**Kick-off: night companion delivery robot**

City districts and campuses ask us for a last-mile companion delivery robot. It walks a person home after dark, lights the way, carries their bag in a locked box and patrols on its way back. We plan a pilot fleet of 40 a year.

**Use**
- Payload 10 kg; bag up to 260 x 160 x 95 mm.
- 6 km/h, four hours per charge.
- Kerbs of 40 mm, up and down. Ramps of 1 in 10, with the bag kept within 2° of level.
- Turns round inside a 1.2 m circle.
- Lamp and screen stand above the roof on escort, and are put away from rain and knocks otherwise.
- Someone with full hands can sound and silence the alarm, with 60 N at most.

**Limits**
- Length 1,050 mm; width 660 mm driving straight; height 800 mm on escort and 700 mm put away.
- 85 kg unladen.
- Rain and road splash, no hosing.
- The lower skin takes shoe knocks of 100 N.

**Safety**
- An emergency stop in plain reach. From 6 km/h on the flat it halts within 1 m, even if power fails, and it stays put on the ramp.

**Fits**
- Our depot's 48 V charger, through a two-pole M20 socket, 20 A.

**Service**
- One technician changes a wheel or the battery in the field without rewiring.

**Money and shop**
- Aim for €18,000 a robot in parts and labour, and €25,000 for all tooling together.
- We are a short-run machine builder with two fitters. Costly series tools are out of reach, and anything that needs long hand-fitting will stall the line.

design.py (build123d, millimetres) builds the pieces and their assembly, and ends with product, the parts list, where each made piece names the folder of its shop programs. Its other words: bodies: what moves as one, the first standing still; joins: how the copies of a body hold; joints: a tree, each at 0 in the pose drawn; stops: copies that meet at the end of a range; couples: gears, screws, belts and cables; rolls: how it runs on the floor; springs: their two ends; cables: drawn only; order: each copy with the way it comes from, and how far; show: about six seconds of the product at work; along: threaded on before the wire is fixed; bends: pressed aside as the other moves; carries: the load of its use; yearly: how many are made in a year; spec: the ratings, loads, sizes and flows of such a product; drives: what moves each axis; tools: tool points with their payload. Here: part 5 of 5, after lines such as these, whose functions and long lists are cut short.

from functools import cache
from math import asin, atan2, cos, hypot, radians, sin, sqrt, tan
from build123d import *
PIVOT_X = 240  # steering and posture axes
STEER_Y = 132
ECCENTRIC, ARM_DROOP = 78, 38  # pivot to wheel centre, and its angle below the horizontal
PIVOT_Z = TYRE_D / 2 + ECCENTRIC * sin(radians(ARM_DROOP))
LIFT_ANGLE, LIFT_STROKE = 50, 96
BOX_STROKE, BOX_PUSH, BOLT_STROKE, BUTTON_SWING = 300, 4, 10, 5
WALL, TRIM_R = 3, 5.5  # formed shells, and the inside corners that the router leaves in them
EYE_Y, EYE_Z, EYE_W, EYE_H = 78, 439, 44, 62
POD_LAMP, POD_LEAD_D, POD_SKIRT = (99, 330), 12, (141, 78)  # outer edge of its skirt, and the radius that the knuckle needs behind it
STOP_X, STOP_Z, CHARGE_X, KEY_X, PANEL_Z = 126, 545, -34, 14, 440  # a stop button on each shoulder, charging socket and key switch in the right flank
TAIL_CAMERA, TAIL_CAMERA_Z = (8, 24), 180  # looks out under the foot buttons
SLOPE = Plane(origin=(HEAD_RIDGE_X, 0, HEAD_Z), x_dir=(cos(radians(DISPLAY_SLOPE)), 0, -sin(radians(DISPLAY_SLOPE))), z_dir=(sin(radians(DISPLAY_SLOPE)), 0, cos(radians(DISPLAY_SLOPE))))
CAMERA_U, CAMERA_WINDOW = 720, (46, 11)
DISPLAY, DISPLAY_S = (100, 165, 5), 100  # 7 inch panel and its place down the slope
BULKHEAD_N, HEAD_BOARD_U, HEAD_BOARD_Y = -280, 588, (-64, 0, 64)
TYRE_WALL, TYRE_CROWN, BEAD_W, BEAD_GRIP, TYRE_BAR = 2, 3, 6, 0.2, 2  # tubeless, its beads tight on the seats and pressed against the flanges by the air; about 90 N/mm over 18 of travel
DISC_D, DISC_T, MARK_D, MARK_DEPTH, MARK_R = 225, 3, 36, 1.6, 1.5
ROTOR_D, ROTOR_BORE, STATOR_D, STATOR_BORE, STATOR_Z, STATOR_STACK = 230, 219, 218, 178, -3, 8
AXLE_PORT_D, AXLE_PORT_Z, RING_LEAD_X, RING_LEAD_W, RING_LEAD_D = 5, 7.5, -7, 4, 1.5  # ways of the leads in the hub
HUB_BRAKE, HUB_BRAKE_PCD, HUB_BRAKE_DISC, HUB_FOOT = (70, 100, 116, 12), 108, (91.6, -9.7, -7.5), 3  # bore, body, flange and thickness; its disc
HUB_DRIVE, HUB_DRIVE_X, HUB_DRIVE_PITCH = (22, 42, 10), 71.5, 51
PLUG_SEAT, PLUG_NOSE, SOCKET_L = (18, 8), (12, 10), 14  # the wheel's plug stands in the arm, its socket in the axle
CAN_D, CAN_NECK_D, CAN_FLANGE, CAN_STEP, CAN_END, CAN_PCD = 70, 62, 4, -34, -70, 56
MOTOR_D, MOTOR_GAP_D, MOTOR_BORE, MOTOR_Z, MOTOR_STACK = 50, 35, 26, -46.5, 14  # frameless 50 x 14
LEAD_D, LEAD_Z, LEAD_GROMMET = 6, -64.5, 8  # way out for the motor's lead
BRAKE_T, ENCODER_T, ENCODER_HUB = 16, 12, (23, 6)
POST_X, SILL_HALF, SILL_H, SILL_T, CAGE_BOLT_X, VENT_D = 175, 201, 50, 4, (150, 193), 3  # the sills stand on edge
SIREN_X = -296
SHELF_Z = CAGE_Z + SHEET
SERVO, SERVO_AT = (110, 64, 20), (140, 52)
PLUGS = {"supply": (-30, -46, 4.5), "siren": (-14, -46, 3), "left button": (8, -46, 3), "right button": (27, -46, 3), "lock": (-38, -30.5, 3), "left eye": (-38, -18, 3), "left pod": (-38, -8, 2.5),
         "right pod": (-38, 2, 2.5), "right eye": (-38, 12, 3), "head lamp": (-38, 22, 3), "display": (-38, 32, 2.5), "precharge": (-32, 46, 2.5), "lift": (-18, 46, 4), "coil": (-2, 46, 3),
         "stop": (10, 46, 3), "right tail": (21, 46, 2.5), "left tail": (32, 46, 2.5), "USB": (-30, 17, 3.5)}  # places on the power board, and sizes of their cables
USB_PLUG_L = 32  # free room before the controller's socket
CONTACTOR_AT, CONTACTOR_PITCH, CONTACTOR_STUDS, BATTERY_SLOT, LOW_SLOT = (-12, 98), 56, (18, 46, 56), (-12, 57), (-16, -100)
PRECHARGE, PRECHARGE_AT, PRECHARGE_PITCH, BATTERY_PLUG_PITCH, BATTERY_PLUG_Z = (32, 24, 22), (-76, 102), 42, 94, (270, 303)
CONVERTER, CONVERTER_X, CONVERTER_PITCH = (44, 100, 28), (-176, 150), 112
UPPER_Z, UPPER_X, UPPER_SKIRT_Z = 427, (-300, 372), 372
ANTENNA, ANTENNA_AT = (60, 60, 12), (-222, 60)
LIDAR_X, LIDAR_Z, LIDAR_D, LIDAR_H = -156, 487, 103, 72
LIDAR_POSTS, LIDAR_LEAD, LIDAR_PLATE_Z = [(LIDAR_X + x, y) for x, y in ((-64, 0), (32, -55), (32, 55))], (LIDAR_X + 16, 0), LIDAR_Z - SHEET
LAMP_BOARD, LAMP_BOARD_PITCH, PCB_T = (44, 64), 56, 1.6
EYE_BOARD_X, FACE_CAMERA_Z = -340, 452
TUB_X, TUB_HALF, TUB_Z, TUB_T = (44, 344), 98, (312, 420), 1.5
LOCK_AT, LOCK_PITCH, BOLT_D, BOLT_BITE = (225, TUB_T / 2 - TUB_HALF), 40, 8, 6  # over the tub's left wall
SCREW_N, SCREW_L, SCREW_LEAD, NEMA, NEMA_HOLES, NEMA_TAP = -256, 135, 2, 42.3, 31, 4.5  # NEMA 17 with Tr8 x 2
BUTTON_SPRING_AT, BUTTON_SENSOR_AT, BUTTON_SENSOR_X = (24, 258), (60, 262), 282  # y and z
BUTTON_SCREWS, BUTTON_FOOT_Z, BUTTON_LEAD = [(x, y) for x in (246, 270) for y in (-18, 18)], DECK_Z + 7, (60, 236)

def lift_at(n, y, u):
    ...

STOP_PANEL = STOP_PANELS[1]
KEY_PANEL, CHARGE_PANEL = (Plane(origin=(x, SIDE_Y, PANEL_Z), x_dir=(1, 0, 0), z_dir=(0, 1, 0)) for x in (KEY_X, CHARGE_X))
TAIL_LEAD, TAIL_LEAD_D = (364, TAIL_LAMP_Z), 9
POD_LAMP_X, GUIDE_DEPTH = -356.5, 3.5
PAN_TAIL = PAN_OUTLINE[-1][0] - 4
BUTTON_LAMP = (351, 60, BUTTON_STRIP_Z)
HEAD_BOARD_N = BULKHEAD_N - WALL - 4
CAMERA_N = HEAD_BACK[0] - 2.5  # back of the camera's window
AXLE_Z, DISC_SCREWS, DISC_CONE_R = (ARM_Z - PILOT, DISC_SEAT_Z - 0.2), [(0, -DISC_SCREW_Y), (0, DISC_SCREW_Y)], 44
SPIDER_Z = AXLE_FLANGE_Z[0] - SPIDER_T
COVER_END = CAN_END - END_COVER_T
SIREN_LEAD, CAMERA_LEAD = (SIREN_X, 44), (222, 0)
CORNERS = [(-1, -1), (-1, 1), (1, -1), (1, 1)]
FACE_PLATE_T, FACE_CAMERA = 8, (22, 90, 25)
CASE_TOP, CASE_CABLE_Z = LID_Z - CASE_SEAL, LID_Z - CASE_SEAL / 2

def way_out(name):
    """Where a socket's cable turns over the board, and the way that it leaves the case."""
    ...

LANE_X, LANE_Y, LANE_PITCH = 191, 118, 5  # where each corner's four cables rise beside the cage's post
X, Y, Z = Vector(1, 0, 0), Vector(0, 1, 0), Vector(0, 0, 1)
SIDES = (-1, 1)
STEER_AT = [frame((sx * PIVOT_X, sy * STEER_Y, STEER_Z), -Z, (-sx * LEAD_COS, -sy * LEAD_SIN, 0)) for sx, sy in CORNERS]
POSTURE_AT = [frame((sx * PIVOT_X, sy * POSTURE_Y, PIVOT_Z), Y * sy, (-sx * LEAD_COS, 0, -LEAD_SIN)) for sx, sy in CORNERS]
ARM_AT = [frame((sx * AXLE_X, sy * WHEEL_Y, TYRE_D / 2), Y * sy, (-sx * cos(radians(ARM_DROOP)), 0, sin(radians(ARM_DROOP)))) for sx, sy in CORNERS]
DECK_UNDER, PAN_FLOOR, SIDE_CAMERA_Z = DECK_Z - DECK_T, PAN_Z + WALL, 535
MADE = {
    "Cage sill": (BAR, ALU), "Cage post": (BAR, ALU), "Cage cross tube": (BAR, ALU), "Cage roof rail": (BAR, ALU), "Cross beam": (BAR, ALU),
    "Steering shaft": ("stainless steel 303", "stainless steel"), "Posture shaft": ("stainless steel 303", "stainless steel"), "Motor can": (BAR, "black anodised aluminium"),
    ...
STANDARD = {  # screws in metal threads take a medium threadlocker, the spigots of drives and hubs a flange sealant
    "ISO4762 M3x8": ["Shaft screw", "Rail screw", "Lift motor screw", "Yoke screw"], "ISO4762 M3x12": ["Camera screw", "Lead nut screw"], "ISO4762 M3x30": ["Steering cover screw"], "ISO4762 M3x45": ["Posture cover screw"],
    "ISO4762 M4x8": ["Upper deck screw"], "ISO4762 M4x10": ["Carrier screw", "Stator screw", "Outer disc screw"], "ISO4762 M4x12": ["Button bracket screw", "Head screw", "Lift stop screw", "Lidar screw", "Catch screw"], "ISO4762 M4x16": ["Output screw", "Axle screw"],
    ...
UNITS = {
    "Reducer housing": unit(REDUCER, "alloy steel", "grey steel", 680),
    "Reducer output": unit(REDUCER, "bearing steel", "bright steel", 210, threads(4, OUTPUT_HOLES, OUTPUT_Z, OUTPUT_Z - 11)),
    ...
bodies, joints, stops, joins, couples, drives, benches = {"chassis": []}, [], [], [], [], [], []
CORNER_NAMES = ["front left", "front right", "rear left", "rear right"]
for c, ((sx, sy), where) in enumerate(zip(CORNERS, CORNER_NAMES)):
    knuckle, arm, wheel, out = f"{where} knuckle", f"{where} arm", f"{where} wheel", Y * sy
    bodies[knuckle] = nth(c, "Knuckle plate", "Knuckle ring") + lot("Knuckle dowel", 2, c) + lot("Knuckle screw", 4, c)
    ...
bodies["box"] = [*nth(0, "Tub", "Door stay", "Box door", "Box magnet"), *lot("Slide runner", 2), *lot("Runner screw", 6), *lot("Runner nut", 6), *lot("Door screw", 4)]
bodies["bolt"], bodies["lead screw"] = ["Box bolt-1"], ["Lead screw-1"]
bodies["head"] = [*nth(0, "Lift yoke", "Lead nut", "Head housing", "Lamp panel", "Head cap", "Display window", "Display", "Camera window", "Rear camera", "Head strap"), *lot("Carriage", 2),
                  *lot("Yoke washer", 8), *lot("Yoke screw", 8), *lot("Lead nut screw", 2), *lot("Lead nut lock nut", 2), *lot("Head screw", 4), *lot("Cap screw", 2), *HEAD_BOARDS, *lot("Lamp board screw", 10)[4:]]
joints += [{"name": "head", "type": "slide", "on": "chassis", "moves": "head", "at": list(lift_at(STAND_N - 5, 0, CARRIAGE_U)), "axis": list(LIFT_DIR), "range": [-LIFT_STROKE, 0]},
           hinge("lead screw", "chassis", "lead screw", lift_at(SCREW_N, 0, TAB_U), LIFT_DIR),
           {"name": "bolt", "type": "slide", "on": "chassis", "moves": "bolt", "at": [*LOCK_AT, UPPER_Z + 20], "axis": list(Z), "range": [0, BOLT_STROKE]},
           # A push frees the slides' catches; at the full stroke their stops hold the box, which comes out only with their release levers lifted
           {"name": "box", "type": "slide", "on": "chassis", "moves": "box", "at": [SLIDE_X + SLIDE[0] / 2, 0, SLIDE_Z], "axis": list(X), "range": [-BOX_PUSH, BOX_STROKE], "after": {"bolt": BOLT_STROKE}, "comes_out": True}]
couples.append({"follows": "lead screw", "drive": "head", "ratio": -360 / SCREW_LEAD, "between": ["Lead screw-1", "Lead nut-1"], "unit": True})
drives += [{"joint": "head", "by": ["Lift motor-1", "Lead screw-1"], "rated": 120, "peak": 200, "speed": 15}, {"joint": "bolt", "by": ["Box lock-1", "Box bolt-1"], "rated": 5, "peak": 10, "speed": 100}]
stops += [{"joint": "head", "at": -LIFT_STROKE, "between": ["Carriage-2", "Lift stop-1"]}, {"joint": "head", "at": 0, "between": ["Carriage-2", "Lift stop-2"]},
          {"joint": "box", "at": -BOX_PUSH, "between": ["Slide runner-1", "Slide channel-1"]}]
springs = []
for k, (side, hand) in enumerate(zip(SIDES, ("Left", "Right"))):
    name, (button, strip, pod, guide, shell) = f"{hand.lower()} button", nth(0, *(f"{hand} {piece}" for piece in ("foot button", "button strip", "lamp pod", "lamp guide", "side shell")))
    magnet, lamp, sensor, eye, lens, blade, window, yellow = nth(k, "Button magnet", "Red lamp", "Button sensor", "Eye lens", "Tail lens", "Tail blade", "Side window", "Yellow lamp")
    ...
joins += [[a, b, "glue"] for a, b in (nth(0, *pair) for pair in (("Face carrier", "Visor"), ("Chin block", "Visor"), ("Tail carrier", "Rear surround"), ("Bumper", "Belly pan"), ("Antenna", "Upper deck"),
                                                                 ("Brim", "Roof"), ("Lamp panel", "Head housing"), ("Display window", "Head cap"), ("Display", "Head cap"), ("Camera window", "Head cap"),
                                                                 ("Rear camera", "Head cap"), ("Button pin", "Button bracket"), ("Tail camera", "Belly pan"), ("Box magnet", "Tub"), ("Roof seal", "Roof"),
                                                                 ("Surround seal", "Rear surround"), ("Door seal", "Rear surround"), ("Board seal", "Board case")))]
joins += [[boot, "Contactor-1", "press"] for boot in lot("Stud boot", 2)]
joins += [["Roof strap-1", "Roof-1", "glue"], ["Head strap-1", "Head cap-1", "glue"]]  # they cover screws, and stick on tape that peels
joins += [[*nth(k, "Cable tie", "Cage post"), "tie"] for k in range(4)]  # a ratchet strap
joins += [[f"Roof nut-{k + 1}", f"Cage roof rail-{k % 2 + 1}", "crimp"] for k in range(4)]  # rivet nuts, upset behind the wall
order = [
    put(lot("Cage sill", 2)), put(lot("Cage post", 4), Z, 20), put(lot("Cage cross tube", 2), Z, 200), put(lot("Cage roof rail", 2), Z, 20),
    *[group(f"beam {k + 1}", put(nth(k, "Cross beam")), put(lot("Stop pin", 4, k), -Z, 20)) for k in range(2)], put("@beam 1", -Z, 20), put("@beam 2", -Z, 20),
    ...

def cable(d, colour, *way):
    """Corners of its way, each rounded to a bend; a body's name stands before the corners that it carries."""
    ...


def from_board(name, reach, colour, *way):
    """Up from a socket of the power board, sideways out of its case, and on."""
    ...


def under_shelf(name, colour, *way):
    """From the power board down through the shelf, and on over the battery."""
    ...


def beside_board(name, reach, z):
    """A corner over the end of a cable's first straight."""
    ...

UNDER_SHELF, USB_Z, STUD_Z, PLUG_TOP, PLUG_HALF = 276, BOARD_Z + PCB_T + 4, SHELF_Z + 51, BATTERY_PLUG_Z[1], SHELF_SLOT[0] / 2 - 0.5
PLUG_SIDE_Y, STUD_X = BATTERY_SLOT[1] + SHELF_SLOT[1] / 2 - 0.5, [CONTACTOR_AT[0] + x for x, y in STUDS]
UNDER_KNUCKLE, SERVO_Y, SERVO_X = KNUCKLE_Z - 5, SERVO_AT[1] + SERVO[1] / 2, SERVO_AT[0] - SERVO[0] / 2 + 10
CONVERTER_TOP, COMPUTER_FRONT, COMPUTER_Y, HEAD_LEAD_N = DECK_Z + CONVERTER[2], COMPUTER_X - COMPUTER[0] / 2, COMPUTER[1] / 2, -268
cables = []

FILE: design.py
for c, ((sx, sy), where) in enumerate(zip(CORNERS, CORNER_NAMES)):
    knuckle, arm = f"{where} knuckle", f"{where} arm"
    at = lambda x, y, z: (sx * x, sy * y, z)
    pivot = lambda inward, outward, z: at(PIVOT_X - inward, STEER_Y + outward, z)
    on_arm = lambda x, z, y=0: (ARM_AT[c] * Pos(x, y, z)).position
    beside = lambda place, r, z: (place * Pos(r, 0, z)).position
    to_servo = lambda x, y, z, socket: [at(x, y, z), at(socket, y, z), at(socket, SERVO_Y, z)]

    def down_the_tube(place, rank):
        """From the servo drive, in a free loop over the steering drive and down its tube."""
        x, top = LANE_X + LANE_PITCH * rank, 392 - LANE_PITCH * rank
        return [*to_servo(x, LANE_Y, 304 - 4.5 * rank, 110 + 12 * rank)[::-1], at(x, LANE_Y, top), pivot(*place, top), knuckle, pivot(*place, UNDER_KNUCKLE)]

    def into_posture(z, r, loop):
        """Under the knuckle, down beside the posture drive and into it."""
        turn = beside(POSTURE_AT[c], loop, z)
        return [(turn.X, turn.Y, UNDER_KNUCKLE), turn, beside(POSTURE_AT[c], r, z)]

    neck, terminals, drive_end = CAN_NECK_D / 2, HUB_DRIVE_X - 5, SPIDER_Z - HUB_DRIVE[2] / 2
    drop_x, lane_x = (-54, -81) if sx < 0 else (28, 60)
    red, black = ([(lane_x, 76, 306), (lane_x, -68, 302)], [(lane_x - 4 * sx, 60, 298), (lane_x - 4 * sx, -44, 298)]) if sy < 0 else ([], [])
    cables += [
        cable(4.6, "black", *down_the_tube((0, -3.2), 0), pivot(0, -52, UNDER_KNUCKLE), pivot(0, -52, PIVOT_Z), pivot(0, -20, PIVOT_Z), arm, on_arm(ECCENTRIC + 3, -70), on_arm(ECCENTRIC + 3, -29.5),
              on_arm(PLUG_SEAT[0] / 2, -29.5)),
        cable(4, "black", arm, on_arm(-4, AXLE_Z[0] + SOCKET_L), on_arm(-4, AXLE_PORT_Z), on_arm(terminals, AXLE_PORT_Z)),
        cable(RING_LEAD_D, "white", arm, *[on_arm(x, AXLE_PORT_Z, y) for x, y in ((terminals, 5), (48, 5), (30, 38), (-30, 38), (-48, 0), (RING_LEAD_X, 0))], on_arm(RING_LEAD_X, 23), on_arm(14 - DISC_D / 2, 23)),
        cable(1.5, "grey", arm, on_arm(HUB_DRIVE_X - HUB_DRIVE[0] / 2, drive_end), on_arm(HUB_BRAKE[1] / 2, drive_end)),
        cable(4, "orange", arm, on_arm(HUB_DRIVE_X + HUB_DRIVE[0] / 2, SPIDER_Z - 2.5), on_arm(STATOR_BORE / 2, SPIDER_Z - 2.5)),
        cable(4, "orange", *down_the_tube((3.4, 1.9), 1), *into_posture(LEAD_Z, MOTOR_D / 2 - 2, 56)),
        cable(2.5, "green", *down_the_tube((4.3, -2), 2), *into_posture(COVER_END - BRAKE_T - ENCODER_T / 2, neck, 46)),
        cable(2, "grey", *down_the_tube((-4, -1), 3), *into_posture(COVER_END - BRAKE_T / 2, neck, 45)),
        cable(4, "orange", *[beside(STEER_AT[c], r, LEAD_Z) for r in (MOTOR_D / 2 - 2, 46)], *to_servo(200, 109, 300, 160)),
        cable(2.5, "green", *[beside(STEER_AT[c], r, COVER_END - ENCODER_T / 2) for r in (neck, 56)], *to_servo(191, 104, 294, 174)),
        cable(4, "red", (STUD_X[1], CONTACTOR_AT[1] - 8, STUD_Z), (STUD_X[1], 76, STUD_Z), (drop_x, 76, STUD_Z), (drop_x, 76, 306), *red, at(SERVO_X, 68 + 8 * (sy > 0), 302)),
        cable(4, "black", (BATTERY_SLOT[0] + sx * PLUG_HALF, BATTERY_SLOT[1] - 3 * sy, 298), *black, at(SERVO_X, 44 + 10 * (sy > 0), 298))]
for k, (s, hand) in enumerate(zip(SIDES, ("left", "right"))):
    (sensor_y, sensor_z), (lamp_y, lamp_z) = ((s * y, z) for y, z in (BUTTON_SENSOR_AT, BUTTON_LEAD))
    eye_y, pod_y, tail_x = (way_out(f"{hand} {name}")[0].dot(axis) for name, axis in (("eye", Y), ("pod", Y), ("tail", X)))
    cables += [
        under_shelf(f"{hand} button", "grey", (125, sensor_y, UNDER_SHELF), (180, sensor_y, sensor_z), (BUTTON_SENSOR_X, sensor_y, sensor_z)),
        cable(2, "black", f"{hand} button", (BUTTON_LAMP[0] - 8, lamp_y, BUTTON_LAMP[2]), (338, lamp_y, BUTTON_LAMP[2]), "chassis", (326, lamp_y, lamp_z), (266, lamp_y, lamp_z),
              (266, sensor_y, sensor_z - 2.5), (BUTTON_SENSOR_X, sensor_y, sensor_z - 2.5)),  # spliced into the sensor's lead
        from_board(f"{hand} eye", 34, "black", (-92, eye_y, 400), (-318, s * EYE_Y, 400), (-318, s * EYE_Y, EYE_Z), (EYE_BOARD_X + PCB_T, s * EYE_Y, EYE_Z)),
        from_board(f"{hand} pod", 200, "black", (-310, s * POD_LAMP[0], POD_LAMP[1]), (POD_LAMP_X + 10, s * POD_LAMP[0], POD_LAMP[1])),
        from_board(f"{hand} tail", 30, "black", (tail_x, 58, 362), (22, s * LANE_Y, 362), (22, s * LANE_Y, 412), (310, s * LANE_Y, 412), (TAIL_LEAD[0], s * 150, TAIL_LEAD[1]), (TAIL_LEAD[0], s * 181, TAIL_LEAD[1])),
        cable(3.5, "black", (9 - POST_X, s * 151, SIDE_CAMERA_Z), (-110, s * 151, SIDE_CAMERA_Z), (-110, s * 151, 462), (-110, s * 40, 462), (COMPUTER_FRONT, s * 40, 462)),
        cable(3, "purple", (s * SERVO_AT[0], SERVO_Y - SERVO[1], 297), (s * SERVO_AT[0], SERVO[1] - SERVO_Y, 297)),
        cable(5, "red", (BATTERY_SLOT[0] + s * PLUG_HALF, BATTERY_SLOT[1], UNDER_SHELF), (CONVERTER_X[k], 30, UNDER_SHELF), (CONVERTER_X[k], 30, CONVERTER_TOP))]
behind_board = lambda y: [lift_at(HEAD_BOARD_N, y, HEAD_BOARD_U), lift_at(HEAD_LEAD_N, y, HEAD_BOARD_U)]
to_head = lambda x, y, z: [(x, 88, 390), (x, 88, z), lift_at(HEAD_LEAD_N - 6, y, 380), "head", lift_at(HEAD_LEAD_N, y, 545)]
on_slope = lambda *spot: SLOPE.from_local_coords(spot)
from_flank = lambda panel, back, x: [panel.origin - panel.z_dir * back, (panel.origin.X, 152, panel.origin.Z), (x, 152, UNDER_SHELF), (x, PLUG_SIDE_Y, UNDER_SHELF)]
behind_stop = lambda x: [STOP_PANEL.from_local_coords((x, 0, -43)), STOP_PANEL.from_local_coords((x, 0, -62))]
stop_link = [*[STOP_PANEL.from_local_coords((0, -6, z)) for z in (-43, -62)], (STOP_X, 122, 480), (22, 112, UPPER_Z + 4)]  # right half of the cable between the stop buttons
cables += [
    cable(6, "red", (-30, BATTERY_SLOT[1], PLUG_TOP), (-30, BATTERY_SLOT[1], 372), (STUD_X[0], CONTACTOR_AT[1], 372), (STUD_X[0], CONTACTOR_AT[1], STUD_Z + 8)),
    *[cable(2.5, "red", (x, PRECHARGE_AT[1], SHELF_Z + PRECHARGE[2]), (x, PRECHARGE_AT[1], STUD_Z), (x + 30, y, STUD_Z), (stud, y, STUD_Z), (stud, CONTACTOR_AT[1] + 8, STUD_Z))
      for x, y, stud in zip((PRECHARGE_AT[0] + 6, PRECHARGE_AT[0] - 6), (115, 118), STUD_X)],
    cable(6, "orange", *from_flank(CHARGE_PANEL, WALL + 22, CHARGE_X)),
    cable(3.5, "black", *from_flank(KEY_PANEL, WALL + 36, KEY_X)),
    cable(3, "yellow", *behind_stop(5), (STOP_X + 5, 133, 470), (0, 152, 400), (0, 152, UNDER_SHELF), (0, PLUG_SIDE_Y, UNDER_SHELF)),
    from_board("stop", 40, "yellow", beside_board("stop", 40, 360), (-10, 133, 360), (STOP_X - 5, 133, 470), *behind_stop(-5)[::-1]),
    cable(4, "yellow", *stop_link, *[(x, -y, z) for x, y, z in stop_link[::-1]]),
    from_board("coil", 40, "yellow", (CONTACTOR_AT[0] - 6, CONTACTOR_AT[1] - 19, CASE_CABLE_Z)),
    from_board("precharge", 30, "yellow", (PRECHARGE_AT[0], 66, CASE_CABLE_Z), (PRECHARGE_AT[0], PRECHARGE_AT[1] - 6, CASE_CABLE_Z), (PRECHARGE_AT[0], PRECHARGE_AT[1] - 6, SHELF_Z + PRECHARGE[2])),
    under_shelf("supply", "red", (CONVERTER_X[0], -30, UNDER_SHELF), (CONVERTER_X[0], -30, CONVERTER_TOP)),
    cable(4.5, "red", (CONVERTER_X[1], -42, CONVERTER_TOP), (CONVERTER_X[1], -42, UNDER_SHELF), (-22, LOW_SLOT[1], UNDER_SHELF), (-22, LOW_SLOT[1], 360), (-30, -88, 400), (-30, -88, 450), (-30, -COMPUTER_Y, 450)),
    under_shelf("siren", "black", (-135, 0, UNDER_SHELF), (-160, 0, 260), (-270, 0, 260), (*SIREN_LEAD, 260), (*SIREN_LEAD, DECK_UNDER - 12), (SIREN_X, 25, DECK_UNDER - 12)),
    cable(3.5, "black", (PAN_TAIL + 1 - TAIL_CAMERA[1], 0, TAIL_CAMERA_Z), (*CAMERA_LEAD, TAIL_CAMERA_Z), (*CAMERA_LEAD, 256), (180, -10, 256), (135, -20, UNDER_SHELF), (18, LOW_SLOT[1], UNDER_SHELF),
          (18, LOW_SLOT[1], 360), (-20, -88, 400), (-20, -88, 440), (-20, -COMPUTER_Y, 440)),
    cable(PLUGS["USB"][2], "black", beside_board("USB", -USB_PLUG_L, USB_Z), beside_board("USB", 0, USB_Z), beside_board("USB", 0, CASE_CABLE_Z), beside_board("USB", 50, CASE_CABLE_Z),
          beside_board("USB", 50, 380), (-52, -88, 380), (-52, -88, 450), (-52, -COMPUTER_Y, 450)),
    cable(3, "purple", (-56, COMPUTER_Y, 462), (-56, 88, 462), (-56, 88, 400), (-130, 60, 340), (-130, 60, SHELF_Z + SERVO[2])),
    cable(3, "purple", (-100, -SERVO_Y, 293), (-100, -116, 293), (100, -116, 293), (100, -SERVO_Y, 293)),
    cable(3, "purple", (100, SERVO_Y, 296), (100, 116, 296), (65, 116, 296), (22, 73, 296), (22, PLUG_SIDE_Y, 296)),
    cable(5, "black", (*LIDAR_LEAD, LIDAR_Z), (*LIDAR_LEAD, 458), (COMPUTER_FRONT, 0, 458)),
    cable(4, "black", (EYE_BOARD_X - FACE_PLATE_T, 0, FACE_CAMERA_Z), (-300, 0, FACE_CAMERA_Z), (-240, -18, FACE_CAMERA_Z), (COMPUTER_FRONT, -18, FACE_CAMERA_Z)),
    cable(3, "black", (-208, ANTENNA_AT[1] - ANTENNA[1] / 2, 434), (-208, 18, 434), (-208, 18, 462), (COMPUTER_FRONT, 18, 462)),
    from_board("lock", 30, "black", beside_board("lock", 30, 366), (-41, -88, 366), (-41, -88, 465), (0, -88, 465), (26, LOCK_AT[1], 455), (LOCK_AT[0] - 14, LOCK_AT[1], 455)),
    from_board("lift", 34, "grey", beside_board("lift", 34, 385), (-22, 84, 385), (-22, 84, 470), lift_at(SCREW_N, 72, 372), lift_at(SCREW_N, NEMA / 2, 372)),
    from_board("head lamp", 30, "black", beside_board("head lamp", 30, 390), *to_head(-32, 78, 446), lift_at(HEAD_LEAD_N, HEAD_BOARD_Y[2], 570), *behind_board(HEAD_BOARD_Y[2])[::-1]),
    *[cable(3, "black", "head", *behind_board(a + 2), *behind_board(b - 2)[::-1]) for a, b in zip(HEAD_BOARD_Y, HEAD_BOARD_Y[1:])],
    from_board("display", 30, "red", beside_board("display", 30, 390), *to_head(-40, 86, 451), lift_at(HEAD_LEAD_N, 86, 612), (300, 98, 640), on_slope(DISPLAY_S - 12, 100, -4),
               on_slope(DISPLAY_S - 12, DISPLAY[1] / 2, -4)),
    cable(4, "black", (-4, COMPUTER_Y, 440), (-4, 94, 440), lift_at(HEAD_LEAD_N - 6, 94, 380), "head", lift_at(HEAD_LEAD_N, 92, 545), lift_at(HEAD_LEAD_N, 92, 606), (300, 104, 635),
          on_slope(DISPLAY_S + 12, 106, -4.5), on_slope(DISPLAY_S + 12, DISPLAY[1] / 2, -4.5)),
    cable(1, "black", "head", on_slope(DISPLAY_S + 34, 0, -DISPLAY[2]), lift_at(CAMERA_N - 18, 0, CAMERA_U - 2), lift_at(CAMERA_N - 10, 0, CAMERA_U - 2))]

each_corner = lambda joint, values: {f"{where} {joint}": value for where, value in zip(CORNER_NAMES, values)}

product = {
    "name": "Last-mile companion robot",
    "yearly": 40,  # a pilot fleet
    "pieces": {**{name: {"folder": name.lower().replace(" ", "_"), "material": material, "finish": finish} for name, (material, finish) in MADE.items()},
               **{name: {"bought": size} for size, names in STANDARD.items() for name in names}, **UNITS},
    "bodies": bodies, "joins": joins, "joints": joints, "stops": stops, "couples": couples, "springs": springs, "drives": drives, "cables": cables, "order": order,
    "bends": [["Roof seal-1", "Head cap-1"], ["Surround seal-1", "Head cap-1"]],
    "rolls": {"along": [-1, 0, 0], "wheels": [[f"{where} wheel", f"Tyre-{c + 1}"] for c, where in enumerate(CORNER_NAMES)]},
    "tools": [{"on": "Tub-1", "at": [sum(TUB_X) / 2, 0, TUB_Z[0] + 40], "payload_kg": 10}],
    "carries": [{"on": ["Tub-1"], "newtons": 100}],
    "show": [{"move": {"head": -LIFT_STROKE, "roll": 400}, "seconds": 1.2},
             *[{"move": {"roll": 480 + 80 * step, **each_corner("posture", [-ARM_DROOP * (c == step) for c in range(4)])}, "seconds": 0.4} for step in range(5)],
             {"move": {"head": 0}, "light": True, "seconds": 0.8}, {"move": each_corner("steering", [35] * 4), "seconds": 0.7}, {"move": each_corner("steering", [0] * 4), "seconds": 0.6},
             {"move": {"bolt": BOLT_STROKE}, "seconds": 0.2}, {"move": {"box": 200}, "seconds": 0.8}],
    "spec": {"size": [908, 596, 684], "grams": 70000, "volts": 48, "run_hours": 4, "loads": [{"in": "Tyre-1", "bar": TYRE_BAR}]},
}
